**Background**

Small assembly shops, laboratories and exhibition builders want to pick up, turn and place light goods on an ordinary bench. They have no room for a fenced cell. They need a small six-axis industrial arm, delivered with a suction tool for flat tiles. The controller is a separate cabinet.

**Goals**

- Build 400 a year.
- Carry 3 kg at the tool flange, with 532 mm of reach from the base axis to the wrist centre.
- Travel and speed, from the base outward: ±160° at 200°/s; −85° to +90° at 150°/s; −50° to +175° at 190°/s; ±170° at 300°/s; ±120° at 300°/s; ±360° at 420°/s.
- Return to a taught point within ±0.05 mm.
- Stay still with its load when power is cut.
- Pick up tiles of up to 0.2 kg whose height varies by 5 mm.
- Bring two air lines for 4 mm tube and one signal line to the forearm for users' tools. No cable or hose may hang outside between the base and that point.

**Constraints**

- No motor rated above 80 W, the limit under the buyers' rules for small robots.
- At most 30 kg with the tool, so that two people can lift it onto a bench.
- The base, with its sockets, stays within 300 × 220 mm.
- It bolts to bench plates with four M10 holes on a 156 mm square.
- The tool flange follows ISO 9409-1-31.5-4-M5.
- It works in dry rooms at 5 to 40 °C.
- The maker has its own milling, turning and assembly. It buys from the usual foundries, forges, moulders, extruders, sheet-metal and welding shops, gear makers, printing bureaus, platers and electronics firms.

The designer's answer:

**What full stretch asks of 80 W**

I start with the shoulder, because the motor limit bites there first. I split the reach into a lower arm of 260 mm and a forearm of 270 mm, with the roll axis 30 mm above the elbow axis. That gives 260 + √(270² + 30²) = 532 mm. The flange lies 90 mm beyond the wrist centre, so 3 kg at full stretch brings 3 × 9.81 × 0.62 = 18 N m. With the links I estimate 49.4 N m at the shoulder and 19 N m at the elbow.

Speed caps the gearing. At 6000 rpm and 233 to 1 the shoulder makes 154°/s, just over the 150 asked. An 80 W motor of 0.255 N m would then give 0.255 × 233 × 0.7 = 42 N m, which is too little. I take the longer 80 W motor of 0.318 N m, for 51.9 N m. The reducer must be rated for it too, so I choose the high-torque size 20 unit of 52 N m.

For the reducers I weigh planetary gears against strain wave units. Three arc minutes of play at 620 mm is 0.54 mm, ten times the error allowed. Strain wave units it is, on all six axes.

**A hole through the joints**

Ten motor leads, a user cable, two air tubes and an earth wire must rise through the base axis. A motor in line under the reducer would be simple, but it would block that path. I use a hollow unit and stand the motor beside the axis, 50 mm off, with a 3 mm pitch belt between pulleys of 30 and 45 teeth. The harness passes an 18.5 mm liner and fills just over half of it. The motor still fits inside the pedestal, so the base stays small.

The shoulder raises the same question. A motor in line with its reducer would stick out to about 188 mm from the arm's middle. With a belt, the covers end at 100 mm. Both large arm motors therefore lie crosswise in the waist of the lower arm, 44 mm apart, and drive belts under the left cover.

A lower arm with one cheek would be narrower, but its harness would come out of the reducer in the middle of that belt. I give it two cheeks. The left one carries the reducer. The right one runs on a 50 × 65 × 7 ball bearing over a hollow steel stub, and the harness goes through the stub's 43 mm bore. The bearing's inner ring slides against a wave spring, so only the reducer fixes the joint sideways. The elbow repeats this. Its unit's output is tied to the lower arm and its housing turns, so it gears 101 to 1, and 161.6 to 1 with the belt.

The 30 mm offset makes room for the roll motor, which lies lengthwise above the elbow. Without it, the motor's underside would sit 15.6 mm above the elbow axis, inside the 16 mm radius of that joint's spinning input. The roll unit is hollow as well, with a 16.5 mm liner that is 38% full.

**A wrist with its own motor**

The bend motor lies crosswise in the forearm's root, and its belt runs 120 mm to a size 14 cup set of 100 to 1 at the left prong. For the flange I could bring a second belt and a bevel pair through the wrist, but the bevels would add play at the tool. A 30 W motor inside the wrist body drives an 80 to 1 cup set directly. It needs a brake, or an off-centre load would turn the flange when power is cut. That makes the motor 72 mm long instead of 58, and it ends 37 mm behind the wrist centre. Its edges there lie at a radius of 39.6 mm, outside a barrel of 38. So the barrel has a square back, 44 mm from the wrist centre. The back swings on a radius of 47 mm, and the lid at the fork's root stays 58 mm away. Brake and back add about 80 g, or 0.4 N m of the shoulder's 49.4.

The flange runs in a 25 × 41 × 8 crossed roller bearing behind a lip seal. In each cup set a close fit, H6 on g6, centres the wave generator on its spline.

**What each axis gives**

These are the rated torques, after 70% efficiency and the reducer's own limit:

- The base has 27 N m, and 80 at peak. Its axis is vertical, so the drive works only against inertia, about 2.5 kg m² by estimate. At peak torque it reaches full speed in 3.5 ÷ (80 ÷ 2.5) = 0.11 s.
- The shoulder has 51.9 N m for 49.4, and the elbow 24 for 19.
- Roll has 7.4 N m and bend 6.6. Of either, 3 kg at 90 mm takes 2.6.
- The flange has 5.3 N m, and 3 kg held 180 mm off its axis takes all of it.

**Castings, covers and plates at 400 a year**

A billet for the lower arm would weigh 386 × 144 × 172 mm × 2.7 g/cm³ = 26 kg, nearly all of it turned to chips. Die casting needs tools that 400 a year will not repay, and it cannot core these rooms. I choose sand castings in A356, heat-treated to T6, for the links from the turret to the wrist body. Bearing and reducer seats are milled afterwards, and the lower arm's seats are bored in line. The pedestal does not move, so its mass loads no motor, and I make it in grey iron.

The four side covers are moulded in ABS. An arm cover's end screws are 363 mm apart, and ABS outgrows aluminium there by about 0.7 mm over 30 K, so those two holes are slots. Joint rings, stubs and the larger driven pulleys are turned. Motor plates are laser-cut, with slots of ±2 mm to tension the belts. The lid at the fork's root is printed nylon.

I buy the motors, reducers, belts, small pulleys, bearings, connectors and fittings. The size 20 units must be ordered with twelve M4 in the output.

**Stops, brakes and assembly**

The base axis could wind up its harness, so a dog in the turret's skirt meets a polyurethane bush at 162°. The bush sits on a 12 mm pin, pressed 22 mm into the iron. A full-speed overrun brings an estimated 15 J and 10 kN, and the bush is replaced afterwards. The other axes rely on the controller's limits.

Assembly runs upward: pedestal, reducer, hub and turret, then the base motor through the open bottom. The lower arm drops over the turret head and its reducer goes in from the left. The elbow gets its roll drive on the bench, then enters the upper fork. The forearm bolts on through its front opening, and the wrist follows with the flange drive as a finished cartridge. The harness is threaded with bare contacts, and its plug housings are clipped on last. The flange motor's sockets lie 8.5 mm outside the line of the wrist stub's bore, so the cartridge is held 16 mm forward of its seat while their plugs go in straight through the bore, and is screwed home afterwards. The plugs may stand at most 7 mm out of the sockets, or they meet the barrel's wall. For service, the arm and bend motors come out under the left covers, and the roll motor behind the rear cap.

**Check against the brief**

- Payload: not shown yet, even with the load's centre at the flange. The shoulder has only 5% in hand at full stretch, so a load whose centre lies well ahead of the flange must be lighter there. The links' weight and the 70% efficiency are estimates, and both must be measured before release. If they use up the 5%, the links must be made lighter.
- Reach: met, 532 mm.
- Speed: to be tested under load. At 6000 rpm the axes make 240, 154, 223, 324, 360 and 450°/s. But lifting 3 kg at full stretch at 150°/s takes 49.4 × 2.62 = 129 W at the shoulder, and so 129 ÷ 0.7 = 185 W from its motor, far above the 80 W rating. It can only be a short move, and the motor's torque curve has yet to show the 0.3 N m this needs at 5830 rpm.
- Travel: to be tested. The elbow's rear cap sweeps a radius of 107 mm, and the fork's floor is 109.5 mm away, so I will run the first castings through by hand. The suction tool's free tube also winds round the wrist, and may stop the flange short of ±360° with that tool. If it does, the tool needs a rotary air joint, which the model lacks.
- Return within ±0.05 mm: to be tested.
- Standing still without power: to be tested. All six motors have brakes. One that holds its motor's rated 0.095 N m keeps the flange still against 0.095 × 80 = 7.6 N m, and 3 kg held 180 mm off its axis asks for 5.3.
- People beside the unfenced arm: missed. At full stretch the base axis swings the flange at 3.5 × 0.62 = 2.2 m/s, and nothing stops it for a person. Before release, strong clear screens along the bench's edges must be added, with a door that is wired to the controller's stop circuit and stays locked until the arm stands still. They take no floor, but with its tool the arm reaches 762 mm from the base axis, so it can strike them. The buyer has to name the benches and the arm's place on them. Then the screens' height, sheet and posts have to be worked out, and whether they withstand a blow from the arm at full speed is to be tested. The model does not have these screens and their door.
- Tiles: the 20 mm cup holds 7 N against 2 N of weight, so the static lift is met if the user supplies vacuum at the base. Its estimated 7 mm of give and its hold in fast moves are to be tested.
- Lines to the forearm: met, with two air ports and an 8-pole socket. The suction tool takes one of the air ports, and only its tube hangs free beyond them.
- Motors: met, three of 80 W and three of 30 W.
- Mass: met, about 25 kg with the tool, of 30 allowed.
- Base: met, 268 × 192 mm over its air fittings, within 300 × 220.
- Bench holes: met, four of 11 mm for M10 on a 156 mm square.
- Tool flange: met, with four M5 on a 31.5 mm circle, a 40 mm spigot and a 20 mm recess, but a tool's screws may enter 6 mm at most, because the bearing cap lies behind.
- Dry rooms at 5 to 40 °C: to be tested at 40 °C, with the shoulder motor near its rating, and at 5 °C, where stiff grease takes more of its torque.
- 400 a year: the processes suit it, but it is not shown and not costed. The milling, turning and assembly hours for each arm must be worked out against what the maker has.

design.py (build123d, millimetres) builds the pieces and their assembly, and ends with product, the parts list, where each made piece names the folder of its shop programs. Its other words: bodies: what moves as one, the first standing still; joins: how the copies of a body hold; joints: a tree, each at 0 in the pose drawn; flexible: thin and springy; couples: gears, screws, belts and cables; cables: drawn only; order: each copy with the way it comes from, and how far; show: about six seconds of the product at work; stands: false if it is held, hung or bolted down; mounted: what a wall, door or bench holds; yearly: how many are made in a year; spec: the ratings, loads, sizes and flows of such a product; drives: what moves each axis; tools: tool points with their payload; tolerances: datums, sizes and fits that matter, by piece. Part 1 of 4:

FILE: design.py
"""Six-axis bench robot, 3 kg payload, 532 mm reach.

Axes, from the foot: S turret, L shoulder, U elbow, R forearm roll, B wrist bend, T flange.
Each link is drawn about its own axis, with x forward along it, y to the robot's left and z up.
"""

import math
from collections import namedtuple
from functools import cache
from itertools import accumulate

from build123d import *


# ---------------------------------------------------------------- axes and pose
SHOULDER_Z, ARM_L, ELBOW_OFFSET, FORE_L, WRIST_L = 290, 260, 30, 270, 90
POSE = {"S": 20, "L": 83, "U": 75, "R": 0, "B": 79, "T": 0}  # from the zero with the lower arm upright and the forearm level
TRAVEL = {"S": (-160, 160), "L": (-85, 90), "U": (-50, 175), "R": (-170, 170), "B": (-120, 120), "T": (-360, 360)}
SPEED = {"S": 200, "L": 150, "U": 190, "R": 300, "B": 300, "T": 420}
PAYLOAD = 3

# ---------------------------------------------------------------- shop practice
DRAFT, STOCK, BLEND, LEAD_IN = 1.2, 2, 3, 0.5
PLAY, SNUG, NIP = 0.04, 0.01, 0.02  # off a spigot; off one that centres a wave generator (H6/g6); on a bearing's ring or a dowel
Thread = namedtuple("Thread", "pitch clear head key")
METRIC = {3: Thread(0.5, 3.4, 5.5, 2.5), 4: Thread(0.7, 4.5, 7, 3), 5: Thread(0.8, 5.5, 8.5, 4), 6: Thread(1, 6.6, 10, 5),
          8: Thread(1.25, 9, 13, 6), 10: Thread(1.5, 11, 16, 8)}

X, Y, Z = Vector(1, 0, 0), Vector(0, 1, 0), Vector(0, 0, 1)
SHOULDER, ELBOW, ROLL_AXIS, WRIST = Z * SHOULDER_Z, X * ARM_L, Z * ELBOW_OFFSET, X * FORE_L  # each in the link before it

# ---------------------------------------------------------------- outer shapes
FOOT_W, FOOT_T, FOOT_BOLTS = 184, 12, 156
BASE_R, BAND_R, BAND_Z, DECK_Z = 88, 96, 121, 135
GAUGE_HOLES = (22, 38, 66)  # degrees from the front
BOX_X, BOX_Y, BOX_Z = -154, 60, 104  # connector box
FRAME_T, FRAME_Y, FRAME_Z = 20, 66, 116

TURRET_R, TURRET_Y, SKIRT_Z, LEDGE_Z, COLUMN_Z, NECK_Z, HEAD_R = 85, 56, 136.5, 151, 226, 245, 51
HUB_Y, HUB_R, SEAM = 57, 47, 1.5  # the side faces of turret head and elbow, and their gap to the cheeks
HEAD_FLAT_Y, HEAD_FLAT_L, HEAD_FLAT_Z = -36, 18, 49  # on top of the head, for a spirit level

SHOULDER_R, ELBOW_R, WAIST, WAIST_BLEND = 60, 53, 42, 14
ARM_Y, CHEEK_Y, BRIDGE_X = 86, 68, (54, 150.5)
RING_R, RING_Y, STEP_R = 69, (38, 56), 77  # the swelling round the L reducer, and the turret's recess for it
ARM_LUGS = [(80, -2), (178, -76)]
ARM_COVER_H, FORE_COVER_H, COVER_WALL, COVER_SEAT = 14, 13, 2.5, 3
ARM_COVER_SLOT = 6  # its two end holes are slots, for the moulding's shrinkage and its growth with warmth
ARM_COVER_SCREWS = [(5 - SHOULDER_R, 0, 180), (ARM_L + ELBOW_R - 5, 0, 0),  # x, z and the way its pocket opens
                    *[(x, s * (WAIST - 5), s * 90) for x in (50, 210) for s in (1, -1)]]

CAP_Z, CAP_RIM, CAP_R, CAP_X, CAP_GRIP = 27, 50, 36, -91, 10
# x, half width, bottom, top, fullness of the lower half (2 is an ellipse), height of the widest line
ELBOW_ROWS = [(-56, CAP_RIM, CAP_Z - CAP_RIM, CAP_Z + CAP_RIM, 2, CAP_Z), (-47, 52, -32, 82, 2.3, 28), (-35, 53, -43, 85, 2.7, 29),
              (-18, 54, -53, 87, 3.1, 30), (0, 54, -58, 87, 3.4, 30), (18, 54, -60, 87, 3.6, 30), (32, 54, -59, 86, 3.6, 30),
              (42, 53, -56, 85, 3.5, 30), (49, 52, -51, 83, 3.3, 30), (53, 50, -44, 80, 3, 30)]
ELBOW_BACK, ELBOW_FRONT, ELBOW_RING_R = ELBOW_ROWS[0][0], 66, 49
RING_SEAM_X, RING_SEAM = 56, 0.8
ELBOW_BOSSES, ELBOW_BOSS_D, ELBOW_BOSS_Z = [(-25, -41), (31, -41), (31, 41)], 17, 82
EYE_THREAD = 17  # seats an M8 lifting eye to DIN 580 (shank 13) or JIS B 1168 (shank 15)
CAP_SCREWS = [(y, CAP_Z + z) for y in (47, -47) for z in (18, -18)]

COLLAR_R, COLLAR_X, FORE_X, FORE_Y, FORE_Z, TIP_R = 48, ELBOW_FRONT + 1, 100, 54, 43, 39
FORK_X, FORK_Y, FORE_LUG_X, FORE_LUG_Z = 197, 42.5, 106, 57
RIDGE_L, RIDGE_W, RIDGE_H = 70, 32, 14  # across the lid at the root of the fork
HOOD_R, HOOD_X = 68, (124, 168)
PORTS, PORT_Z, PORT_SCREWS = [-30, -15, 0, 15, 30], 51, [(-42, 47.5), (0, 63), (42, 47.5)]
LEGEND_X, LEGEND_T = 193, 0.8
WRIST_PCD = 64
FORE_COVER_SCREWS = [(FORE_L + WRIST_PCD / 2, 0, 0), *[(FORE_X + 6, s * (FORE_Z - 6), s * 135) for s in (1, -1)],
                     *[(205, s * (FORE_Z - 6), s * 90) for s in (1, -1)]]

WRIST_R, WRIST_Y, WRIST_W, WRIST_FRONT, NOSE_D = 38, 41, 64, 42, 62
WRIST_BACK_X, WRIST_BACK_Y, WRIST_BACK_Z = 44, 23, 21.5  # the barrel's square back, to each side of its centre
ADAPTER_D, ADAPTER_L, STEM_D, STEM_L, HOLDER_D, HOLDER_NECK, HOLDER_L, HOLDER_PORT = 48, 16, 13, 54, 14, 15, 50, 36  # suction tool

# ---------------------------------------------------------------- drives
Motor = namedtuple("Motor", "side length pilot pcd screw shaft reach ear torque")  # ear: where its plate's slots lie
LARGE = Motor(40, 92, 30, 46, 4, 8, 19, 29, 0.255)  # 80 W at 3000 rpm, with brake: S, U
LONG = LARGE._replace(length=104, torque=0.318)  # 80 W at 2400 rpm from a longer stack, with brake: L
SMALL = Motor(28, 72, 20, 30, 3, 6, 17.5, 21, 0.095)  # 30 W with brake: R, B, T
PLATE_T, BELT_LINE = 3, 12.5  # the belt's middle above the motor's flange
SLOT_TRAVEL = 2  # of a motor, to each side of where its belt is taut
FLAT, FLAT_TURNS = 0.5, (0, 90)  # the 6 mm shafts drive by two set screws, each on a flat
KEY_W, KEY_L, KEY_PROUD = 2, 10, 0.8  # the 8 mm shafts drive by a key, DIN 6885 A

# Hollow strain wave units, with z = 0 on the input side of the flange
Unit = namedtuple("Unit", "od flange pcd count body depth out length bore shaft out_d out_pcd out_count out_screw in_d in_pcd")
UNIT_20 = Unit(95, 8, 84, 12, 74, 25.5, 19, 51.5, 21, 26, 62, 46, 12, 4, 34, 27.5)
UNIT_17 = Unit(84, 7, 74, 12, 64, 28.5, 20, 56.5, 19, 24, 54, 40, 12, 3, 32, 25.5)
QUILL_END = UNIT_17._replace(in_d=UNIT_17.bore, in_pcd=13, bore=6)  # the U input, as its pulley meets it
OUTPUT_PILOT, PULLEY_HUB = 2.5, 4.5
# Cup set, size 14, with z = 0 on the cup side of the circular spline
CUP_OD, CUP_W, CUP_PCD, CUP_PD, CUP_DEPTH, CUP_ROOM = 50, 6, 44, 35.56, 18.5, 37.5
CUP_BOSS, CUP_BOSS_T, CUP_BORE, CUP_BOSS_PCD, CUP_HUB, CUP_HUB_L, CLAMP_T = 23, 3, 11, 17, 14.6, 4, 5
CUP_PILOT, CUP_DOWEL, CUP_DOWEL_PCD = 8, 3, 18.5  # six M4 carry 24 N m by friction, and two dowels the set's peak without them
REDUCTION = {"S": 100, "L": 100, "U": 100, "R": 50, "B": 100, "T": 80}
REDUCER_RATING = {"S": (52, 107), "L": (52, 107), "U": (24, 54), "R": (16, 34), "B": (7.8, 28), "T": (7.8, 23)}
EFFICIENCY, MOTOR_PEAK = 0.7, 3

Belt = namedtuple("Belt", "driven driver teeth width")  # HTD 3M
BELTS = {"S": Belt(45, 30, 71, 9), "L": Belt(70, 30, 105, 9), "U": Belt(48, 30, 130, 9), "R": Belt(40, 18, 50, 6), "B": Belt(20, 20, 100, 6)}
PITCH, PITCH_LINE, BELT_BACK, GROOVE_W, GROOVE_DEPTH = 3, 0.381, 0.8, 2, 1.28

Bearing = namedtuple("Bearing", "bore od width")
SUPPORT, CROSSED, INPUT_OUTER, INPUT_INNER = Bearing(50, 65, 7), Bearing(25, 41, 8), Bearing(6, 13, 5), Bearing(4, 9, 4)
SUPPORT_SHOULDERS = 54.5, 60.5  # each touches one ring only
SEAL = Bearing(28, 35, 4)
WAVE_SPRING, WAVE_T, WAVE_FREE = Bearing(50.5, 55, 2), 0.6, 4  # as fitted behind a sliding inner ring; its strip; its free height
SHIM = Bearing(50.2, 55, 0.5)  # chosen to take up the wrist bearings' end float without spreading the fork
GREASE_PLUG, GREASE_PLUG_L, GREASE_HEAD = 5, 3.5, (8, 3)


def pitch_r(teeth):
    return teeth * PITCH / (2 * math.pi)


def centres(belt):
    """The distance between the pulleys at which the belt is taut."""
    step, free = pitch_r(belt.driven) - pitch_r(belt.driver), (belt.teeth - (belt.driven + belt.driver) / 2) * PITCH
    return (free + math.sqrt(free ** 2 - 8 * step ** 2)) / 4


def input_end(unit):
    """How far the input shaft ends behind the flange."""
    return unit.length - unit.out - 1


def belt_offset(unit, belt):
    """How far the belt's middle lies behind the flange."""
    return input_end(unit) + (belt.width + 1) / 2


# ---------------------------------------------------------------- inner layout
IRON_WALL, WALL, THIN_WALL = 7, 5, 4
S_SEAT, S_BOSS_R, S_MOTOR_TURN = 148, 49, 20
# A dog cast in the turret's skirt meets the pedestal's bush 162 degrees to each side. At full speed the stretched arm brings 15 J: 4.5 mm of crush, 10 kN.
STOP_R, STOP_PIN, STOP_BUSH = 65, (12, 32), Bearing(11.7, 26, 10)
STOP_SEAT = STOP_PIN[1] - STOP_BUSH.width
DOG_X, DOG_T, DOG_RIB = 55, 14, 30
S_MOTOR_Z = S_SEAT - belt_offset(UNIT_20, BELTS["S"]) - BELT_LINE
BOTTOM_D, BOTTOM_PCD, BOTTOM_Z, SHEET_T = 175, 166, 4, 1.5
HUB_Z, HUB_T, HUB_SIZE, HUB_PCD, HUB_SPIGOT, HUB_DOWEL_X = S_SEAT + UNIT_20.out, 8, (102, 96, 9), 118, 70, -43
FLOOR_Z, FLOOR_T = HUB_Z + HUB_T, 10  # the turret's floor
S_LINER, R_LINER = (32, 20.2, 18.5, 71), (28, 18.2, 16.5, 71)  # hub, tube, bore, length
LINER_FLANGE_T, KEEPER_T, LINER_TAIL = 1.5, 3.5, (20, 11)

HEAD_Y = RING_Y[0] - SEAM  # the turret head's left face
L_OUTPUT_Y, L_WALL = HEAD_Y - OUTPUT_PILOT, 7
L_SEAT = L_OUTPUT_Y + UNIT_20.out
L_KEEPER_T, L_KEEPER_H, L_KEEPER_CLIP, L_KEEPER_EARTH = 4, 9, (8, -9), (8, 6)
WEB_Y = 72  # the seats of the three stubs
U_OUTPUT_Y, U_WALL, U_WEB = HUB_Y - 1, 8, 6
U_SEAT, QUILL_T = U_OUTPUT_Y - UNIT_17.out, 4
MOTOR_PAD_Y = L_SEAT + belt_offset(UNIT_20, BELTS["L"]) - BELT_LINE
ARM_MOTORS_X = centres(BELTS["L"]), ARM_L - centres(BELTS["U"])
STUB_D, STUB_T, STUB_PCD, STUB_SPIGOT = 84, 4, 76, 66
CLIP_D, LEAD_CLIP_D, CLIP_T, CLIP_FOOT, CLIP_Y, CLIPS_X, ARM_EARTH_Z = 17, 8, 1.4, 8, -77, (50, 160), -17
CLIP_REACH = CLIP_D / 2 + CLIP_FOOT
BASE_RUN, ELBOW_RUN = Vector(-50, 0, 56), Vector(-40, -16, 8)  # where the harness is clipped, clear of the S belt and of the quill

R_SEAT, R_BOSS_D, R_WALL, R_TURN = 76, UNIT_17.od, 6, 15
R_OUTPUT_X, R_MOTOR_X = R_SEAT + UNIT_17.out, R_SEAT - belt_offset(UNIT_17, BELTS["R"]) - BELT_LINE
R_MOTOR_Z = ELBOW_OFFSET + centres(BELTS["R"])
LID_D, LID_T, LID_PCD, LID_X = 67, 3, 58, FORK_X - STOCK
PRONG_WAY, PRONG_PAD, PRONG_TAPS = 21, Vector(193, -51, 0), (13, -13)  # half the channel for belt or leads; in the right one, clip and earth

WRIST_FLANGE_D, WRIST_FLANGE_T, WRIST_SPIGOT, WRIST_BEARING_Y = 72, 3, 56, 30
WRIST_FLANGE_Y = FORE_Y - WRIST_FLANGE_T
B_SEAT, B_MOTOR_X, B_MOTOR_Y, INPUT_CAP_T = 39.5, FORE_L - centres(BELTS["B"]), 45.5, 5
TIE_POST, TIE_POST_L, TIE_POST_STUD, WRIST_EARTH_Z = Vector(8, -22, 0), 20, 6, -24  # on a bridge beside the T motor

T_SEAT, ADAPTER_T, ADAPTER_WEB = 48.5, 7.5, 3.5
NOSE_SPIGOT, NOSE_FLANGE_T, NOSE_SCREWS, NOSE_END, NOSE_PCD, NOSE_CAP_T = 56, 6, 72, 78, 51, 5.5
CAP_GAP, END_FLOAT = 0.2, 0.3  # the cap bears on the crossed roller's outer ring alone; the B input shaft floats in its inner bearing
NOSE_PILOT, NOSE_PILOT_L = 58, 2.5  # centres the bearing cap, and so the lip seal on its sleeve
FLANGE_D, FLANGE_T, FLANGE_PCD, FLANGE_RECESS, FLANGE_PIN = 40, 6, 31.5, 20, 5  # ISO 9409-1-31.5-4-M5
TOOL_PIN_L, TOOL_PIN_PROUD = 10, 4.5  # its round shank ends below the adapter's face
DIAMOND_D, DIAMOND_L, DIAMOND_LAND, DIAMOND_ANGLE = 4.97, 5, 1.5, 60  # the end of that pin in the flange's 5 H7 hole
FLANGE_WASHER_T = NOSE_END - CROSSED.width - T_SEAT - CUP_DEPTH

# Each zero is set with 3 mm pins in reamed holes. S: a gauge on the pedestal's first two holes pins the skirt. L and U: a pin through the right cheek.
# R: a pin through the collar. B, at 90 degrees: a gauge from the right prong to the barrel's back. T: a gauge from the flange's pin hole to the bearing cap
ZERO_PIN, ZERO_TURN, R_ZERO_X = 3, 60, 71.5

# On the connector plate: y, z
PANEL_SIZE, PANEL_Z = (128, 108), 58
PANEL_SCREWS = [(y, z) for y in (-58, 58) for z in (12, PANEL_Z, 104)]
SOCKETS, SOCKET_D, SOCKET_HOLES = [(-24, 34), (24, 34)], 28.6, 38
INLETS = [(44, 66), (44, 84)]
BOARD_AT, BOARD_SIZE, BOARD_HOLES, BOARD_T, STANDOFF_L = (-22, 76), (53, 35), (45, 27), 1.6, 10
CELL_CLIP, CELL_D, CELL_L, EARTH_STUD = (30, 76), 14.5, 25, (0, 14)


# ================================================================ modelling aids
def rod(at, way, d, length):
    return Solid.make_cylinder(d / 2, length, Plane(at, z_dir=way))


def block(x0, x1, y0, y1, z0, z1, r=0):
    box = Solid.make_box(abs(x1 - x0), abs(y1 - y0), abs(z1 - z0), Plane((min(x0, x1), min(y0, y1), min(z0, z1))))
    return box.fillet(r, box.edges()) if r else box


def outline(corners, plane=Plane.XY):
    """A face through the corners (u, v), or (u, v, radius) where one is rounded."""
    face = Face(Wire.make_polygon([c[:2] for c in corners]))
    for u, v, r in (c for c in corners if len(c) == 3):
        face = face.fillet_2d(r, [face.vertices().sort_by_distance((u, v))[0]])
    return plane * face


def turned(profile, way=Z, at=(0, 0, 0)):
    """A body of revolution from the corners (radius, height) of its half section."""
    plane = Plane(at, z_dir=way)
    return Solid.revolve(outline(profile, Plane(at, x_dir=plane.x_dir, z_dir=-plane.y_dir)), 360, Axis(at, way))


def across(face, y0, y1):
    """A side view (x, z), drawn across the link from y0 to y1."""
    return Solid.extrude(Plane.XZ.offset(-y0) * face, Y * (y1 - y0))


def drafted(face, reach):
    """A section in the parting plane, drawn to both sides with the pattern's draft."""
    with BuildPart() as body:
        extrude(face, amount=reach, both=True, taper=DRAFT)
    return body.part


def mirrored(half):
    """The corners of an outline that is symmetric about its u axis, from those of one half."""
    return [*half, *[(c[0], -c[1], *c[2:]) for c in half[::-1]]]


def upright(half):
    """The same about its v axis."""
    return [*half, *[(-c[0], *c[1:]) for c in half[::-1]]]


def facing(way, at=(0, 0, 0)):
    """The plane through a point that looks that way."""
    return Plane(at, x_dir=Y if abs(way.X) > 0.5 else X, z_dir=way)


def ring(way, at, pcd, count, start=0):
    """The points of a bolt circle."""
    turns = [math.radians(start + k * 360 / count) for k in range(count)]
    return [facing(way, at).from_local_coords((pcd / 2 * math.cos(t), pcd / 2 * math.sin(t))) for t in turns]


def eased(profile, size=LEAD_IN):
    """A half section, given anticlockwise, with a lead-in chamfer on each outer corner."""
    points = [Vector(p) for p in profile]
    result = []
    for before, corner, after in zip(points[-1:] + points, points, points[1:] + points[:1]):
        come, go = corner - before, after - corner
        if corner.X > 0 and come.normalized().cross(go.normalized()).Z > 0.9:
            c = min(size, 0.4 * come.length, 0.4 * go.length)
            result += [corner - come.normalized() * c, corner + go.normalized() * c]
        else:
            result.append(corner)
    return [(round(p.X, 3), round(p.Y, 3)) for p in result]


def stepped(outside, inside=(), size=LEAD_IN):
    """The half section of a turned piece from its steps (diameter, from, to), listed upward."""
    rise = [(d / 2, z) for d, *ends in outside for z in ends]
    bore = [(d / 2, z) for d, *ends in inside for z in ends] or [(0, rise[0][1]), (0, rise[-1][1])]
    return eased(rise + bore[::-1], size)


# Machined features. way points out of the metal, toward the tool.
Land = namedtuple("Land", "way at w h r over island", defaults=(0, STOCK + 1, 0))  # a flat face; open all round if r is 0
Seat = namedtuple("Seat", "way at d depth fit", defaults=(False,))  # a bore from its mouth; a fit is finish-bored to IT7, with a lead-in
Holes = namedtuple("Holes", "way spots d depth kind pitch", defaults=("drill", 0))  # kind: drill, tap, ream or spot (flat-bottomed)
DRILL_POINT = 140


def drilled(holes):
    """Diameter and full depth of the drill that starts these holes."""
    if holes.kind == "tap":
        pitch = holes.pitch or METRIC[holes.d].pitch
        return round(holes.d - pitch + 0.01, 1), holes.depth + 2 * pitch
    return (round(holes.d - 0.2, 1), holes.depth + 1) if holes.kind == "ream" else (holes.d, holes.depth)


def removed(feature):
    """The bodies that a feature takes away."""
    if isinstance(feature, Land):
        with BuildSketch() as area:
            if 2 * feature.r >= feature.w:
                Circle(feature.r)
            elif feature.r:
                RectangleRounded(feature.w, feature.h, feature.r)
            else:
                Rectangle(feature.w, feature.h)
            if feature.island:
                Circle(feature.island / 2, mode=Mode.SUBTRACT)
        return [Solid.extrude(facing(feature.way, feature.at) * area.sketch.face(), feature.way * feature.over)]
    r = feature.d / 2
    if isinstance(feature, Seat):
        mouth = [(r + LEAD_IN, 0), (r, -LEAD_IN)] if feature.fit else [(r, 0)]
        return [turned([(0, 0), *mouth, (r, -feature.depth), (0, -feature.depth)], feature.way, feature.at)]
    d, depth = drilled(feature)
    point = 0 if feature.kind == "spot" else d / 2 / math.tan(math.radians(DRILL_POINT / 2))
    pilot = [(d / 2, -feature.depth), (d / 2, -depth)] if d < feature.d else []
    hole = turned([(0, 0), (r, 0), (r, -feature.depth), *pilot, (0, -depth - point)])
    return [facing(feature.way, spot).location * hole for spot in feature.spots]


def zero_holes(way, spots, depth=4):
    return Holes(way, spots, ZERO_PIN, depth, "ream")


def cup_dowels(way, at, depth, tight=0):
    return Holes(way, ring(way, at, CUP_DOWEL_PCD, 2, 90), CUP_DOWEL - tight, depth, "ream")


def machined(blank, features):
    with BuildPart() as piece:
        add(blank)
        for feature in features:
            add(removed(feature), mode=Mode.SUBTRACT)
    return piece.part


def cored(body, room):
    with BuildPart() as casting:
        add(body)
        add(room, mode=Mode.SUBTRACT)
    return casting.part


# ================================================================ outer bodies of the castings, with their machining stock
@cache
def pedestal_body():
    with BuildPart() as body:
        add(turned([(0, 0), (BASE_R + BLEND, 0), (BASE_R + BLEND, FOOT_T - 1), (BASE_R, FOOT_T + 5, 8), (BASE_R, BAND_Z - 4, 4), (BAND_R, BAND_Z, 3),
                    (BAND_R, DECK_Z - 2, 5), (BAND_R - 7, DECK_Z + STOCK), (S_BOSS_R, DECK_Z + STOCK, 2), (S_BOSS_R, S_SEAT + STOCK), (0, S_SEAT + STOCK)]))
        foot = drafted(outline(upright([(FOOT_W / 2 + 1, -9), (FOOT_W / 2 + 1, FOOT_T + 2, 4)]), Plane.XZ), FOOT_W / 2)
        add(foot & Solid.extrude(outline(mirrored([(-FOOT_W / 2 - 1, FOOT_W / 2, 16), (FOOT_W / 2 + 1, FOOT_W / 2, 16)]), Plane.XY.offset(-9)), Z * 30))
        for x1, y, z in ((-40, BOX_Y, BOX_Z), (BOX_X + FRAME_T, FRAME_Y, FRAME_Z)):  # the connector box and its frame
            box = drafted(outline([(BOX_X - 15, -15), (x1, -15), (x1, z), (BOX_X - 15, z)], Plane.XZ), y)
            add(box.fillet(7, [e for e in box.edges() if abs(e.center().Y) > y - 1]))
        split(bisect_by=Plane.XY.offset(-STOCK))
        split(bisect_by=Plane.YZ.offset(BOX_X - STOCK))
        for at_root in (lambda p: abs(p.X - BOX_X - FRAME_T) < 2 and abs(p.Y) < BOX_Y + 0.1,  # the box blends into its frame and into the barrel
                        lambda p: abs(math.hypot(p.X, p.Y) - BASE_R) < 0.05 and p.X < 0 and p.Z > 2 * FOOT_T):
            fillet([e for e in body.edges() if 0 < (e @ 0.5).Z < BOX_Z + 0.1 and at_root(e @ 0.5)], BLEND)
    return body.part


def turret_column(wall):
    """The flat-sided column with its head; with a wall, the room inside it."""
    r = HEAD_R - wall
    with BuildSketch(Plane.XZ) as side:
        add(outline(upright([(TURRET_R + 9, SKIRT_Z - 20), (TURRET_R + 9, COLUMN_Z - 5 - 1.2 * wall), (r, NECK_Z - 0.6 * wall, 4 + wall), (r, SHOULDER_Z)])))
        with Locations((0, SHOULDER_Z)):
            Circle(r)
    with BuildPart() as column:
        add(drafted(side.sketch.face(), TURRET_Y - wall))
        add(rod((0, 0, 0), Z, 2 * (TURRET_R - wall), 400).rotate(Axis.Z, 90), mode=Mode.INTERSECT)
        fillet([e for e in column.edges() if abs(math.hypot(*tuple(e @ 0.5)[:2]) - TURRET_R + wall) < 0.1 and (e @ 0.5).Z > COLUMN_Z - 10], 9)
        fillet([e for e in column.edges() if abs((e @ 0.5).Y) > TURRET_Y - wall - 0.01 and (e @ 0.5).Z > SKIRT_Z], 3)
    return column.part


def turret_back(wall):
    """The squared rear of the column."""
    back = drafted(outline([(wall - TURRET_R - 1.5, LEDGE_Z + 10 + wall), (0, LEDGE_Z + 10 + wall), (0, NECK_Z - wall),
                            (wall - TURRET_R - 1.5, COLUMN_Z + 3 - wall)], Plane.XZ), TURRET_Y - wall)
    return back.fillet(9 - wall, [e for e in back.edges() if abs(e.center().Y) > 1 and e.center().X < -5])


@cache
def turret_body():
    with BuildPart() as body:
        add(turret_column(0))
        add(turret_back(0))
        add(turned([(0, SKIRT_Z - 20), (TURRET_R + 1, SKIRT_Z - 20), (TURRET_R + 1, LEDGE_Z, 5), (TURRET_Y - 5, LEDGE_Z + 4), (0, LEDGE_Z + 4)]))
        fillet(body.edges(Select.NEW), BLEND)
        add(turned([(0, 40), (HUB_R, 40), (HUB_R - 1, HUB_Y + STOCK), (0, HUB_Y + STOCK)], -Y, (0, 0, SHOULDER_Z)))
        add(turned([(0, HEAD_Y + STOCK), (STEP_R, HEAD_Y + STOCK), (STEP_R + 2, 70), (0, 70)], Y, (0, 0, SHOULDER_Z)), mode=Mode.SUBTRACT)  # room for the arm's ring
        split(bisect_by=Plane.XY.offset(SKIRT_Z - STOCK))
    return body.part


@cache
def arm_side(inset=0):
    """Side view of the lower arm and its covers."""
    with BuildSketch() as side:
        Circle(SHOULDER_R - inset)
        with Locations((ARM_L, 0)):
            Circle(ELBOW_R - inset)
        Rectangle(ARM_L, 2 * (WAIST - inset), align=(Align.MIN, Align.CENTER))
        fillet([v for v in side.vertices() if abs(v.Y) > 1], WAIST_BLEND + inset)
    return side.sketch.face()


@cache
def lower_arm_body():
    y, (x0, x1) = ARM_Y + STOCK, BRIDGE_X
    with BuildPart() as body:
        for s in (1, -1):
            beyond = lambda inner: drafted(outline([(-90, s * inner), (ARM_L + 90, s * inner), (ARM_L + 90, s * 120), (-90, s * 120)]), 90)
            cheek = (across(arm_side(), 0, s * y) & beyond(CHEEK_Y)).solid()
            add(cheek.fillet(3, [e for e in cheek.edges() if abs((e @ 0.5).Y) < CHEEK_Y + 2 and abs((e @ 0.5).Z) > 0.1]))
            add(rod((ARM_L, 0, 0), Y * s, 2 * HUB_R + 2, y) & beyond(HUB_Y + SEAM))
            fillet(body.edges(Select.NEW), BLEND)
            add(block(ARM_L + HUB_R - 6, ARM_L + ELBOW_R + 4, s * (CHEEK_Y + 1), s * (ARM_Y - 7), -7, 7, 2.5) & beyond(CHEEK_Y))
            if s < 0:
                add(rod((0, 0, 0), -Y, 2 * SHOULDER_R - 9, y) & beyond(HUB_Y + SEAM))
            else:
                add(turned([(0, RING_Y[0] - 1), (RING_R, RING_Y[0] - 1, 5), (RING_R, RING_Y[1], 5), (SHOULDER_R - 1, RING_Y[1] + 3, 4), (SHOULDER_R - 1, y), (0, y)], Y) & beyond(RING_Y[0]))
            fillet(body.edges(Select.NEW), BLEND)
        add(across(outline([(x0, 0), (x0 + 1, WAIST, 16), (x1 - 1, WAIST, 18), (x1, 0), (x1 - 1, -WAIST, 18), (x0 + 1, -WAIST, 16)]), -y, y))
        add(block(-2, 12, RING_Y[0] + 3, RING_Y[1] - 2, RING_R - 8, RING_R + 5.5, 3))
        fillet(body.edges(Select.NEW), BLEND)
        for x, at in ARM_LUGS:
            add(turned([(0, 0), (6, 0), (5, 8, 2), (0, 8)], Z, (x, at, WAIST - 2)))
            fillet(body.edges(Select.NEW), BLEND)
    return body.part


def elbow_section(x, half, low, top, full, mid):
    """A rounded top on the R axis over a fuller belly."""
    points = []
    for k in range(32):
        c, s = math.cos(k * math.pi / 16 - math.pi / 2), math.sin(k * math.pi / 16 - math.pi / 2)
        n, high = (1.5 + full / 4, top - mid) if s > 0 else (full, mid - low)
        r = (abs(c) ** n + abs(s) ** n) ** (-1 / n)
        points.append(Vector(x, half * r * c, mid + high * r * s))
    return Wire([Edge.make_spline(points, periodic=True, parameters=list(range(33)))])


@cache
def elbow_housing_body():
    with BuildPart() as body:
        add(Solid.make_loft([elbow_section(ELBOW_BACK - STOCK, *ELBOW_ROWS[0][1:]), *[elbow_section(*row) for row in ELBOW_ROWS[1:]]]))
        add(turned([(0, 40), (ELBOW_RING_R, 40), (ELBOW_RING_R, ELBOW_FRONT + STOCK, 3), (R_BOSS_D / 2 + STOCK, ELBOW_FRONT + STOCK, 1.5),
                    (R_BOSS_D / 2 + STOCK, R_SEAT + STOCK), (0, R_SEAT + STOCK)], X, ROLL_AXIS))
        fillet(body.edges(Select.NEW), BLEND)
        for way in (Y, -Y):
            add(turned([(0, 20), (HUB_R + 2, 20), (HUB_R, HUB_Y + STOCK), (0, HUB_Y + STOCK)], way))
        for x, y in ELBOW_BOSSES:
            add(turned([(0, 45), (ELBOW_BOSS_D / 2 + 1, 45), (ELBOW_BOSS_D / 2, ELBOW_BOSS_Z + STOCK, 1.5), (0, ELBOW_BOSS_Z + STOCK)])
                .moved(Location((x, y), 90)))
            fillet(body.edges(Select.NEW), BLEND)
        add(block(-34, -14, 30, 49, 45, 72, 3))
        fillet(body.edges(Select.NEW), BLEND)
        for y, z in CAP_SCREWS:
            add(block(ELBOW_BACK - 9, ELBOW_BACK + 15, y * 0.6, y + math.copysign(5.5, y), z - 5.5, z + 5.5, 5))
        split(bisect_by=Plane.YZ.offset(ELBOW_BACK - STOCK + 0.2))
    return body.part


def cap_profile(wall):
    high = ELBOW_BACK - CAP_X - wall
    return [(0, -STOCK), (CAP_RIM - wall, -STOCK), (CAP_RIM - 2 - wall, 9 - 0.7 * wall, 9 - wall), (CAP_R + 2 - wall, 16 - 0.7 * wall, 3 + wall),
            (CAP_R - wall, high, 10 - wall), (0, high)]


@cache
def elbow_cap_body():
    with BuildPart() as body:
        add(turned(cap_profile(0), -X, (ELBOW_BACK, 0, CAP_Z)))
        for y, z in CAP_SCREWS:
            add(turned([(0, -STOCK), (5.5, -STOCK), (5, CAP_GRIP + STOCK, 1.5), (0, CAP_GRIP + STOCK)], -X, (ELBOW_BACK, y, z)))
            fillet(body.edges(Select.NEW), BLEND)
    return body.part


@cache
def fore_side(inset=0):
    """Side view of the forearm and its covers: level to the fork, then tangent to the tip."""
    run = FORE_L - FORK_X
    fall = math.atan2(FORE_Z, run) - math.asin(TIP_R / math.hypot(run, FORE_Z))
    r, z = TIP_R - inset, FORE_Z - inset
    tip, knee = (FORE_L + r * math.sin(fall), r * math.cos(fall)), FORK_X - inset * math.tan(fall / 2)
    with BuildSketch() as side:
        with BuildLine():
            Polyline(*mirrored([tip, (knee, z), (FORE_X + inset, z)]))
            ThreePointArc(tip, (FORE_L + r, 0), (tip[0], -tip[1]))
        make_face()
        fillet(side.vertices().group_by(Axis.X)[1], 300 - inset)
        fillet(side.vertices().group_by(Axis.X)[0], max(6 - inset, 3))
    return side.sketch.face()


def hood(wall):
    """The arched hood over the forearm's root; with a wall, the room under it."""
    r, front = HOOD_R - wall, HOOD_X[1] + (STOCK if not wall else -8)
    return (turned([(0, FORE_X + 3 + wall), (FORE_Z + 4 - wall, FORE_X + 3 + wall), (r, HOOD_X[0] + wall / 2, 8), (r, front), (0, front)], X)
            & block(0, FORE_L, 4 * wall - FORE_Y, FORE_Y - 4 * wall, FORE_Z - 12, HOOD_R + 1))


@cache
def forearm_body():
    y = FORE_Y + STOCK
    with BuildPart() as body:
        add(across(fore_side(), -y, y))
        add(drafted(outline(mirrored([(FORE_X - 5, y + 9), (FORE_L + 60, y + 9), (FORE_L + 60, FORK_Y), (FORK_X, FORK_Y, 7)])), 60), mode=Mode.INTERSECT)
        fillet(body.edges(Select.NEW), 2)
        add(turned([(0, COLLAR_X - STOCK), (COLLAR_R, COLLAR_X - STOCK), (COLLAR_R, COLLAR_X + 16, 20), (FORE_Z - 0.5, FORE_X + 3), (0, FORE_X + 3)], X))
        add(hood(0))
        add(block(FORE_X - 1, FORE_X + 16, -14, 14, FORE_Z - 8, FORE_LUG_Z, 3))
    return body.part


@cache
def wrist_barrel():
    with BuildPart() as body:
        add(turned([(0, -WRIST_Y - STOCK), (WRIST_R - 0.5, -WRIST_Y - STOCK), (WRIST_R + 0.5, 0), (WRIST_R - 0.5, WRIST_Y + STOCK), (0, WRIST_Y + STOCK)], Y))
        front = drafted(outline(mirrored([(0, WRIST_W / 2 + 0.6), (WRIST_FRONT + 15, WRIST_W / 2 + 0.6)]), Plane.XZ), WRIST_W / 2)
        add(front.fillet(7, [e for e in front.edges().filter_by(Axis.X) if abs(e.center().Y) > 1]))
        fillet(body.edges(Select.NEW), BLEND)
        add(turned([(0, -1.5), (WRIST_R, -1.5), (WRIST_R + 1.2, 0), (WRIST_R, 1.5), (0, 1.5)], Y))  # the seam round the barrel
        back = drafted(outline(mirrored([(-WRIST_BACK_X, WRIST_BACK_Z), (0, WRIST_BACK_Z)]), Plane.XZ), WRIST_BACK_Y)
        add(back.fillet(5, [e for e in back.edges() if abs(e.center().Y) > 1 and e.center().X < -5]))  # over the end of the T motor
        split(bisect_by=Plane.YZ.offset(WRIST_FRONT + STOCK), keep=Keep.BOTTOM)
    return body.part


def cover_body(side, height, wall=0):
    """A cover on z = 0: a short skirt, a sloping shoulder and a flat crown; with a wall, the room under it."""
    rows = [(0, 0, 3), (0.4, 0.2, 14), (1.8, 0.42, 32), (4.4, 0.66, 44), (7.4, 0.86, 55), (10, 0.96, 72), (13, 1, 87)]  # inset, share of the height, slope
    wires = [(Plane.XY.offset(share * height - (wall * math.sin(math.radians(slope)) if share else 0)) * side(inset + wall * math.cos(math.radians(slope)))).outer_wire()
             for inset, share, slope in rows]
    return Solid.make_loft(wires)


def cover_scallops(screws, d, wall=0):
    """The open pockets for the cover's screw heads; with a wall, the bosses under them."""
    r = METRIC[d].head / 2 + 1.5 + wall
    with BuildPart() as pocket:
        with BuildSketch(Plane.XY.offset(-1 if wall else COVER_SEAT)):
            with Locations((6, 0)):
                SlotCenterToCenter(12, 2 * r)
        extrude(amount=20, taper=-8)
    return [Location((x, y), way) * pocket.part for x, y, way in screws]


# ================================================================ castings: the cored room and the machining of each
def support_seat(way, at, depth=SUPPORT.width, past=5):
    """The bore and shoulder for a support bearing's outer ring."""
    return [Seat(way, at, SUPPORT.od - NIP, depth, True), Seat(way, at - way * depth, SUPPORT_SHOULDERS[1], past)]


def output_seat(way, at, unit, wall, centre, fit=False):
    """The pilot, centre hole and bolt ring for a hollow unit's output, whose face lies at that point."""
    return [Seat(way, at + way * OUTPUT_PILOT, unit.out_d, OUTPUT_PILOT, True), Seat(way, at, centre, wall + STOCK + 0.5, fit),
            Holes(way, ring(way, at, unit.out_pcd, unit.out_count), METRIC[unit.out_screw].clear, wall + STOCK + 0.5)]


def housing_seat(way, at, unit, depth, thread=8.5, turn=0):
    """The bore and tapped ring for a hollow unit's flange."""
    return [Seat(way, at, unit.body, depth, True), Holes(way, ring(way, at, unit.pcd, unit.count, turn), 3, thread, "tap")]


S_POSTS = [Vector(centres(BELTS["S"]), y, S_MOTOR_Z + PLATE_T).rotate(Axis.Z, S_MOTOR_TURN) for y in (LARGE.ear, -LARGE.ear)]
CLIP_POST = BASE_RUN + (0, -CLIP_REACH, CLIP_D / 2 + CLIP_T)
ANCHORS = [Vector(x, y, 0) * FOOT_BOLTS / 2 for x in (1, -1) for y in (1, -1)]


@cache
def pedestal_room():
    r, roof, mouth, bore = BASE_R - IRON_WALL, DECK_Z - 8, BOTTOM_PCD / 2 - 4, UNIT_20.body / 2 - STOCK
    with BuildPart() as room:
        add(turned([(0, -5), (mouth, -5), (mouth, FOOT_T + 2), (r, FOOT_T + 6), (r, roof - 1, 5), (bore, roof), (bore, S_SEAT + 5), (0, S_SEAT + 5)]))
        add(block(BOX_X - 12, -40, IRON_WALL - BOX_Y, BOX_Y - IRON_WALL, IRON_WALL, BOX_Z - IRON_WALL - 1, 5))
        add(block(-BAND_R, 15 - STOP_R, -14, 14, DECK_Z - STOP_SEAT - 8, DECK_Z, 6), mode=Mode.SUBTRACT)  # holds the stop pin
        for post in (*S_POSTS, CLIP_POST):
            add(turned([(0, -STOCK), (5.5, -STOCK), (7, roof + 4 - post.Z), (0, roof + 4 - post.Z)], Z, post), mode=Mode.SUBTRACT)
    return room.part


PEDESTAL_CUTS = [
    Land(-Z, ((BOX_X + FOOT_W / 2) / 2, 0, 0), FOOT_W / 2 - BOX_X + 10, FOOT_W + 6),
    Seat(-Z, Vector(), BOTTOM_D + 1, BOTTOM_Z),
    Holes(-Z, ring(-Z, Z * BOTTOM_Z, BOTTOM_PCD, 4, 45), 3, 7.5, "tap"),
    Holes(-Z, ANCHORS, METRIC[10].clear, FOOT_T + 3),
    Holes(-Z, [(FOOT_BOLTS / 2 + 2, y, 0) for y in (55, -55)], 6, 7, "ream"),
    *[cut for posts in (S_POSTS, [CLIP_POST]) for cut in (Holes(-Z, [p - Z * STOCK for p in posts], 14, STOCK, "spot"), Holes(-Z, posts, 4, 10, "tap"))],
    Land(Z, Z * S_SEAT, 2 * S_BOSS_R + 6, 2 * S_BOSS_R + 6),
    Land(Z, Z * DECK_Z, 2 * BAND_R + 4, 2 * BAND_R + 4, BAND_R + 2, island=2 * S_BOSS_R + 5),
    *housing_seat(Z, Z * S_SEAT, UNIT_20, 22),
    Holes(Z, ring(Z, Z * DECK_Z, HUB_PCD, 4, 45 + S_MOTOR_TURN), 12, 9),  # the driver reaches the turret's screws through these
    Holes(Z, [(-STOP_R, 0, DECK_Z)], STOP_PIN[0] - NIP, STOP_SEAT, "ream"),
    zero_holes(Z, [Vector(BAND_R - 6, 0, DECK_Z).rotate(Axis.Z, turn) for turn in GAUGE_HOLES], 5),
    Land(-X, (BOX_X, 0, FRAME_Z / 2), 2 * FRAME_Y + 6, FRAME_Z + 8),
    Holes(-X, [(BOX_X, y, z) for y, z in PANEL_SCREWS], 4, 8.5, "tap"),
]
ANCHOR_SEATS = [Holes(Z, [p + Z * (FOOT_T + 3) for p in pair], 20, 4.5, "spot") for pair in (ANCHORS[::3], ANCHORS[1:3])]  # by diagonals


def make_pedestal():
    return machined(cored(pedestal_body(), pedestal_room()), PEDESTAL_CUTS + ANCHOR_SEATS)


@cache
def turret_room():
    inner = L_OUTPUT_Y - L_WALL - STOCK
    with BuildPart() as room:
        add(turret_column(WALL))
        add(turret_back(WALL))
        add(turned([(0, SKIRT_Z - 20), (TURRET_R + 1 - WALL, SKIRT_Z - 20), (TURRET_R + 1 - WALL, LEDGE_Z - 4, 2), (TURRET_Y - 9, LEDGE_Z - 1), (0, LEDGE_Z - 1)]))
        add(block(-100, 100, -60, 60, FLOOR_Z - STOCK, FLOOR_Z + FLOOR_T), mode=Mode.SUBTRACT)
        dog = upright([(DOG_T / 2, SKIRT_Z - 9), (DOG_T / 2, LEDGE_Z - 4, BLEND), (DOG_RIB / 2, LEDGE_Z + 4, BLEND), (DOG_RIB / 2, FLOOR_Z)])
        extrude(outline(dog, Plane.YZ.offset(DOG_X)), amount=TURRET_R - DOG_X, dir=X, mode=Mode.SUBTRACT)  # a rib ties the stop dog to wall and floor
        add(turned([(0, inner), (36, inner), (43, HEAD_Y - WALL - 1), (STEP_R + WALL, HEAD_Y - WALL - 1, 6), (STEP_R + 2 + WALL, 70), (0, 70)], Y, SHOULDER), mode=Mode.SUBTRACT)
        add(turned([(0, HUB_Y - 11), (38, HUB_Y - 11), (49, HUB_Y), (0, HUB_Y)], -Y, SHOULDER), mode=Mode.SUBTRACT)
        add(rod(Z * (FLOOR_Z - 5), Z, HUB_SPIGOT - 2 * STOCK, FLOOR_T + 10))
        add(rod(SHOULDER, -Y, SUPPORT_SHOULDERS[1] - 2 * STOCK, HUB_Y + 5))
        split(bisect_by=Plane.XY.offset(SKIRT_Z - 5))
    return room.part


TURRET_CUTS = [
    Land(-Z, Z * SKIRT_Z, 2 * TURRET_R + 8, 2 * TURRET_R + 8),
    Land(-Z, Z * FLOOR_Z, HUB_SIZE[0] + 3, HUB_SIZE[1] + 3, HUB_SIZE[2] + 1.5),
    Seat(-Z, Z * FLOOR_Z, HUB_SPIGOT, FLOOR_T + 1, True),
    Holes(-Z, ring(Z, Z * FLOOR_Z, HUB_PCD, 4, 45), 6, FLOOR_T + 2.5, "tap"),
    Holes(-Z, [(HUB_DOWEL_X, 0, FLOOR_Z)], 6, FLOOR_T + 1, "ream"),
    Land(Y, SHOULDER + Y * HEAD_Y, 2 * STEP_R - 1, 2 * STEP_R - 1, STEP_R - 0.5),
    *output_seat(Y, SHOULDER + Y * L_OUTPUT_Y, UNIT_20, L_WALL, UNIT_20.shaft + 4),
    Land(-Y, SHOULDER - Y * HUB_Y, 2 * HUB_R + 6, 2 * HUB_R + 6),
    *support_seat(-Y, SHOULDER - Y * HUB_Y),
    Seat(-Y, SHOULDER + Y * (L_OUTPUT_Y - L_WALL - STOCK), UNIT_20.out_pcd + 10, STOCK),
    zero_holes(-Y, ring(-Y, SHOULDER - Y * HUB_Y, STUB_PCD, 1, ZERO_TURN + 90)),
]
HEAD_FLAT = Land(Z, SHOULDER + (0, HEAD_FLAT_Y, HEAD_FLAT_Z), 50, HEAD_FLAT_L)
S_ZERO_WAY = X.rotate(Axis.Z, sum(GAUGE_HOLES[:2]) / 2)
TURRET_ZERO = zero_holes(S_ZERO_WAY, [S_ZERO_WAY * (TURRET_R + 1) + Z * (SKIRT_Z + 5)], WALL + 1)


def make_turret():
    return machined(cored(turret_body(), turret_room()), [*TURRET_CUTS, HEAD_FLAT, TURRET_ZERO])


STUB_SEATS = (ELBOW, Y), (Vector(), -Y), (ELBOW, -Y)


@cache
def lower_arm_room():
    x0, x1, floor, out = BRIDGE_X[0] + 4.5, BRIDGE_X[1] - 4.5, WEB_Y + STOCK, ARM_Y + 5
    with BuildPart() as room:
        for s in (1, -1):
            add(across(arm_side(WALL), s * floor, s * out))
            add([rod((x, s * floor, z), Y * s, 11, 20) for x, z, _ in ARM_COVER_SCREWS], mode=Mode.SUBTRACT)
        add(block(x0 - 3, x1 + 3, floor, MOTOR_PAD_Y + STOCK, -WAIST, WAIST), mode=Mode.SUBTRACT)
        add([block(x - 6, x + 6, -floor, CLIP_Y - STOCK, ARM_EARTH_Z - 6, CLIP_REACH + 6) for x in CLIPS_X], mode=Mode.SUBTRACT)
        add(across(outline(mirrored([(x0 + 0.5, WAIST - WALL, 11), (x1 - 0.5, WAIST - WALL, 13)])), -out, MOTOR_PAD_Y - 8))  # the motors' tunnel
        add(block(x0, x1, -20, out, -LARGE.side / 2 - 2, LARGE.side / 2 + 2))
        seat = L_SEAT - UNIT_20.flange + STOCK
        add(turned([(0, RING_Y[0] - 3), (UNIT_20.body / 2 - STOCK, RING_Y[0] - 3), (UNIT_20.body / 2 - STOCK, seat), (UNIT_20.od / 2 + 2, seat, 2),
                    (UNIT_20.od / 2 + 2, floor + 1), (0, floor + 1)], Y))
        for at, way in STUB_SEATS:
            add(rod(at + way * (HUB_Y - 1), way, STUB_SPIGOT - 2 * STOCK, 25))
    return room.part


LOWER_ARM_CUTS = [
    *[Land(way, ELBOW / 2 + way * ARM_Y, ARM_L + 2 * SHOULDER_R + 6, 2 * SHOULDER_R + 6) for way in (Y, -Y)],
    Seat(Y, Y * (L_SEAT - UNIT_20.flange + 4), UNIT_20.od + 1.5, 4),
    *housing_seat(Y, Y * (L_SEAT - UNIT_20.flange), UNIT_20, 8),
    Land(Y, (sum(ARM_MOTORS_X) / 2, MOTOR_PAD_Y, 0), 88, 72, 9),
    Holes(Y, [(x, MOTOR_PAD_Y, z) for x in ARM_MOTORS_X for z in (LARGE.ear, -LARGE.ear)], 4, 10, "tap"),
    *[cut for at, way in STUB_SEATS for cut in (Seat(way, at + way * ARM_Y, STUB_D + 2, ARM_Y - WEB_Y), Seat(way, at + way * WEB_Y, STUB_SPIGOT, 14.5, True),
                                                Holes(way, ring(way, at + way * WEB_Y, STUB_PCD, 6, 30), 4, 9.2, "tap"))],
    *[Land(-Y, (x, CLIP_Y, 0), 18, 52, 5) for x in CLIPS_X],
    Holes(-Y, [*[(x, CLIP_Y, CLIP_REACH) for x in CLIPS_X], (CLIPS_X[1], CLIP_Y, ARM_EARTH_Z)], 4, 10.5, "tap"),
    zero_holes(-Y, [spot for at in (Vector(), ELBOW) for spot in ring(-Y, at - Y * WEB_Y, STUB_PCD, 1, ZERO_TURN)], 14.5),
    *[Holes(way, [Vector(x, 0, z) + way * ARM_Y for x, z, _ in ARM_COVER_SCREWS], 4, 8.5, "tap") for way in (Y, -Y)],
]


def make_lower_arm():
    return machined(cored(lower_arm_body(), lower_arm_room()), LOWER_ARM_CUTS)


R_POSTS = [Vector(R_MOTOR_X + PLATE_T, y, R_MOTOR_Z) for y in (SMALL.ear, -SMALL.ear)]
ELBOW_RIB = ELBOW_RUN + (CLIP_D / 2 + CLIP_T, 0, CLIP_REACH)
ELBOW_EARTH = ELBOW_RIB - Y * 13
ELBOW_WALL_X, ELBOW_BORE_R = 47, ELBOW_RING_R - 6  # the inside of the front wall and of its ring
DRUM_WEB = [(32, -26), (ELBOW_WALL_X + 2, -26), (ELBOW_WALL_X + 2, 21), (41, 21)]  # x, z: joins the U unit's drum to the front wall

R_POST_L, R_RIB_D, R_RIB_L = 36, 12, 15  # each R motor post roots in the ring's end wall, and a rib joins it to the bore
R_RIBS = [ROLL_AXIS + X * ELBOW_WALL_X + Vector(0, post.Y, post.Z - ELBOW_OFFSET).normalized() * (ELBOW_BORE_R - 1) for post in R_POSTS]


@cache
def elbow_housing_room():
    inner, recess = U_SEAT - U_WALL, UNIT_17.od / 2 + 0.5
    rows = [(x, half - 4.5, low + 6, top - 4.5, full, mid) for x, half, low, top, full, mid in ELBOW_ROWS[1:-2]]
    bore = CAP_RIM - THIN_WALL - 1.5
    with BuildPart() as room:
        add(Solid.make_loft([elbow_section(ELBOW_BACK - 4, bore - 2, CAP_Z - bore + 3, CAP_Z + bore - 4, 2, CAP_Z), *[elbow_section(*row) for row in rows],
                             elbow_section(ELBOW_WALL_X, 47, -45, 78, 3.3, ELBOW_OFFSET)]))
        extrude(outline(DRUM_WEB, Plane.XZ.offset(-HUB_Y)), amount=HUB_Y - inner, taper=DRAFT, mode=Mode.SUBTRACT)
        add(turned([(0, 40), (ELBOW_BORE_R, 40), (ELBOW_BORE_R, ELBOW_FRONT - 6, 4), (UNIT_17.body / 2 - STOCK, ELBOW_FRONT - 3),
                    (UNIT_17.body / 2 - STOCK, R_SEAT + 5), (0, R_SEAT + 5)], X, ROLL_AXIS))
        add(turned([(0, inner), (recess + 4, inner, 4), (recess + 4.3, HUB_Y), (0, HUB_Y)], Y), mode=Mode.SUBTRACT)
        add(turned([(0, HUB_Y - 11), (38, HUB_Y - 11), (39, HUB_Y), (0, HUB_Y)], -Y), mode=Mode.SUBTRACT)
        add([turned([(0, -STOCK), (5, -STOCK), (6.5, R_POST_L), (0, R_POST_L)], X, post) for post in R_POSTS], mode=Mode.SUBTRACT)
        add([rod(at, X, R_RIB_D, R_RIB_L) for at in R_RIBS], mode=Mode.SUBTRACT)
        add(Pos(ELBOW_RIB) * block(-STOCK, 9, -40, 6, -5, 5, 3), mode=Mode.SUBTRACT)
        add([block(x - 8, x + 8, math.copysign(abs(y) - 8, y), math.copysign(HUB_Y, y), ELBOW_BOSS_Z - EYE_THREAD - 7, ELBOW_BOSS_Z + 9, 5)
             for x, y in ELBOW_BOSSES], mode=Mode.SUBTRACT)
        add(rod((0, 0, 0), -Y, SUPPORT_SHOULDERS[1] - 2 * STOCK, HUB_Y + 5))
        add(rod(Y * (inner - 2), Y, UNIT_17.body - 2 * STOCK, U_WALL + 6))
        add(rod(Y * (U_SEAT + STOCK), Y, 2 * (recess - STOCK), HUB_Y - U_SEAT + 3))
    return room.part


ELBOW_HOUSING_CUTS = [
    Land(X, ROLL_AXIS + X * R_SEAT, R_BOSS_D + 8, R_BOSS_D + 8),
    Land(X, ROLL_AXIS + X * ELBOW_FRONT, 112, 112, 56, R_SEAT - ELBOW_FRONT, R_BOSS_D),
    *housing_seat(X, ROLL_AXIS + X * R_SEAT, UNIT_17, UNIT_17.depth + 1, turn=R_TURN),
    *[Land(way, way * HUB_Y, 2 * HUB_R + 6, 2 * HUB_R + 6) for way in (Y, -Y)],
    Seat(Y, Y * HUB_Y, UNIT_17.od + 1, HUB_Y - U_SEAT),
    *housing_seat(Y, Y * U_SEAT, UNIT_17, U_WALL + 1, U_WALL + 1.5),
    *support_seat(-Y, -Y * HUB_Y),
    zero_holes(-Y, ring(-Y, -Y * HUB_Y, STUB_PCD, 1, ZERO_TURN + 90)),
    Land(-X, (ELBOW_BACK, 0, CAP_Z), 2 * CAP_RIM + 14, 2 * CAP_RIM + 14),
    Seat(-X, Vector(ELBOW_BACK, 0, CAP_Z), 2 * (CAP_RIM - THIN_WALL), 9),
    Holes(-X, [(ELBOW_BACK, y, z) for y, z in CAP_SCREWS], 3, 7, "tap"),
    Holes(-X, [p - X * STOCK for p in R_POSTS], 13, STOCK, "spot"),
    Holes(-X, R_POSTS, 3, 8, "tap"),
    Holes(-X, [p - X * STOCK for p in (ELBOW_RIB, ELBOW_EARTH)], 20, STOCK, "spot"),
    Holes(-X, [ELBOW_RIB, ELBOW_EARTH], 4, 10.5, "tap"),
    Holes(Z, [(x, y, ELBOW_BOSS_Z + STOCK) for x, y in ELBOW_BOSSES], 20, STOCK, "spot"),
    Holes(Z, [(x, y, ELBOW_BOSS_Z) for x, y in ELBOW_BOSSES], 8, EYE_THREAD, "tap"),  # for lifting eyes and the user's valves
    zero_holes(Z, [ROLL_AXIS + (R_ZERO_X, 0, R_BOSS_D / 2)]),
]


def make_elbow_housing():
    r = ELBOW_RING_R - RING_SEAM
    seam = turned([(r, 0), (r + 3, 0), (r + 3, RING_SEAM), (r, RING_SEAM)], X, ROLL_AXIS + X * RING_SEAM_X)
    return cored(machined(cored(elbow_housing_body(), elbow_housing_room()), ELBOW_HOUSING_CUTS), seam)


def elbow_cap_room():
    with BuildPart() as room:
        add(turned(cap_profile(THIN_WALL), -X, (ELBOW_BACK, 0, CAP_Z)))
    return room.part


ELBOW_CAP_CUTS = [
    Land(X, (ELBOW_BACK, 0, CAP_Z), 2 * CAP_RIM + 12, 2 * CAP_RIM + 12),
    Holes(X, [(ELBOW_BACK, y, z) for y, z in CAP_SCREWS], METRIC[3].clear, CAP_GRIP + 3),
    Holes(-X, [(ELBOW_BACK - CAP_GRIP - 4, y, z) for y, z in CAP_SCREWS], 7, 4, "spot"),
]


def make_elbow_cap():
    return machined(cored(elbow_cap_body(), elbow_cap_room()), ELBOW_CAP_CUTS)


COLLAR_STEP = R_SEAT + UNIT_17.flange + 1
COLLAR_BORES = [(R_BOSS_D + 2, COLLAR_X, COLLAR_STEP), (UNIT_17.pcd + 7.5, COLLAR_STEP, R_OUTPUT_X - OUTPUT_PILOT)]  # round the R unit's flange, and its screws


@cache
def forearm_room():
    floor, out, back = B_MOTOR_Y + STOCK, FORE_Y + 5, R_OUTPUT_X + R_WALL + STOCK
    with BuildPart() as room:
        for s in (1, -1):
            add(across(fore_side(THIN_WALL), s * floor, s * out))
            add([rod((x, s * floor, z), Y * s, 9, 20) for x, z, _ in FORE_COVER_SCREWS[1:]], mode=Mode.SUBTRACT)
            add(rod(WRIST + Y * s * floor, Y * s, 2 * TIP_R + 2, 20), mode=Mode.SUBTRACT)
            add([across(outline([(FORK_X - 38, k * FORE_Z), (FORK_X - 16, k * PRONG_WAY, 10), (FORE_L, k * PRONG_WAY), (FORE_L, k * FORE_Z)]), s * floor, s * out)
                 for k in (1, -1)], mode=Mode.SUBTRACT)  # solid flanks keep the prong square to the B gear
            add(rod(WRIST + Y * s * (FORK_Y - 1), Y * s, WRIST_SPIGOT - 2 * STOCK, 17))
        add(Pos(PRONG_PAD) * block(-7, 7, -STOCK, 5, -PRONG_WAY - 1, PRONG_WAY + 1), mode=Mode.SUBTRACT)
        add(block(FORE_X + WALL, LID_X - 6, 6 - B_MOTOR_Y, B_MOTOR_Y - 6, THIN_WALL - FORE_Z, FORE_Z - THIN_WALL, 4))
        add(hood(THIN_WALL))
        add(rod(X * back, X, 70, 10))
        add(rod(X * (LID_X - 10), X, LID_PCD - 10, 15))  # the driver reaches the R output's screws through this
        add(block(B_MOTOR_X - 17, B_MOTOR_X + 17, 0, out, -15.5, 15.5))
        add(across(outline(mirrored([(FORE_X + 10, 26, 8), (B_MOTOR_X + 27, 26, 8)])), -out, 0))  # hand hole for the plugs
        add([rod(X * (COLLAR_X - 5), X, d - 3, end - COLLAR_X + 3.5) for d, _, end in COLLAR_BORES])
    return room.part


def prong_seat(way):
    at = WRIST + way * WRIST_FLANGE_Y
    return [Land(way, X * (FORE_X + FORE_L + TIP_R) / 2 + way * FORE_Y, FORE_L + TIP_R - FORE_X + 6, 2 * FORE_Z + 6),
            Seat(way, WRIST + way * FORE_Y, WRIST_FLANGE_D + 0.6, WRIST_FLANGE_T), Seat(way, at, WRIST_SPIGOT, 9.2, True),
            Holes(way, [*ring(way, at, WRIST_PCD, 6, 30), at + X * WRIST_PCD / 2], 3, 9.5, "tap"),
            Holes(way, [Vector(x, 0, z) + way * FORE_Y for x, z, _ in FORE_COVER_SCREWS[1:]], 3, 6.5, "tap")]


FOREARM_CUTS = [
    *prong_seat(Y),
    Land(Y, (B_MOTOR_X, B_MOTOR_Y, 0), 38, 58, 6),
    Holes(Y, [(B_MOTOR_X, B_MOTOR_Y, z) for z in (SMALL.ear, -SMALL.ear)], 3, 7.5, "tap"),
    *prong_seat(-Y),
    Land(-Y, PRONG_PAD, 24, 2 * PRONG_WAY + 1, 5),
    Holes(-Y, [PRONG_PAD + Z * z for z in PRONG_TAPS], 4, 9, "tap"),
    Land(-X, X * COLLAR_X, 2 * COLLAR_R + 6, 2 * COLLAR_R + 6),
    *[Seat(-X, X * start, d, end - start) for d, start, end in COLLAR_BORES],
    *output_seat(-X, X * R_OUTPUT_X, UNIT_17, R_WALL, R_LINER[0], True),
    Land(Z, (HOOD_X[1] + 7, 0, FORE_Z), 14, 2 * FORE_Y + 16, 6.5, HOOD_R - FORE_Z + 1),
    zero_holes(Z, [(R_ZERO_X, 0, COLLAR_R)], 6),
    zero_holes(Z, [(FORE_L, -FORK_Y - 5, TIP_R)], 2.5),
    Holes(Z, [(FORE_LUG_X, y, FORE_LUG_Z) for y in (8, -8)], 4, 8, "tap"),  # for the user's hose bracket
    Seat(X, X * (FORK_X + 0.5), LID_D + 2, STOCK + 0.5),
    Holes(X, ring(X, X * LID_X, LID_PCD, 4, 45), 3, 7.5, "tap"),
    Holes(X, [(HOOD_X[1], y, PORT_Z) for y in PORTS], 8, 9.5, "tap", 0.75),
    Holes(X, [(HOOD_X[1], y, z) for y, z in PORT_SCREWS], 3, 6, "tap"),
]
FOREARM_BACK_FACE = Seat(X, X * (R_OUTPUT_X + R_WALL + STOCK), UNIT_17.out_pcd + 6.4, STOCK)  # under the heads of the R output's screws


def make_forearm():
    return machined(cored(forearm_body(), forearm_room()), [*FOREARM_CUTS, FOREARM_BACK_FACE])
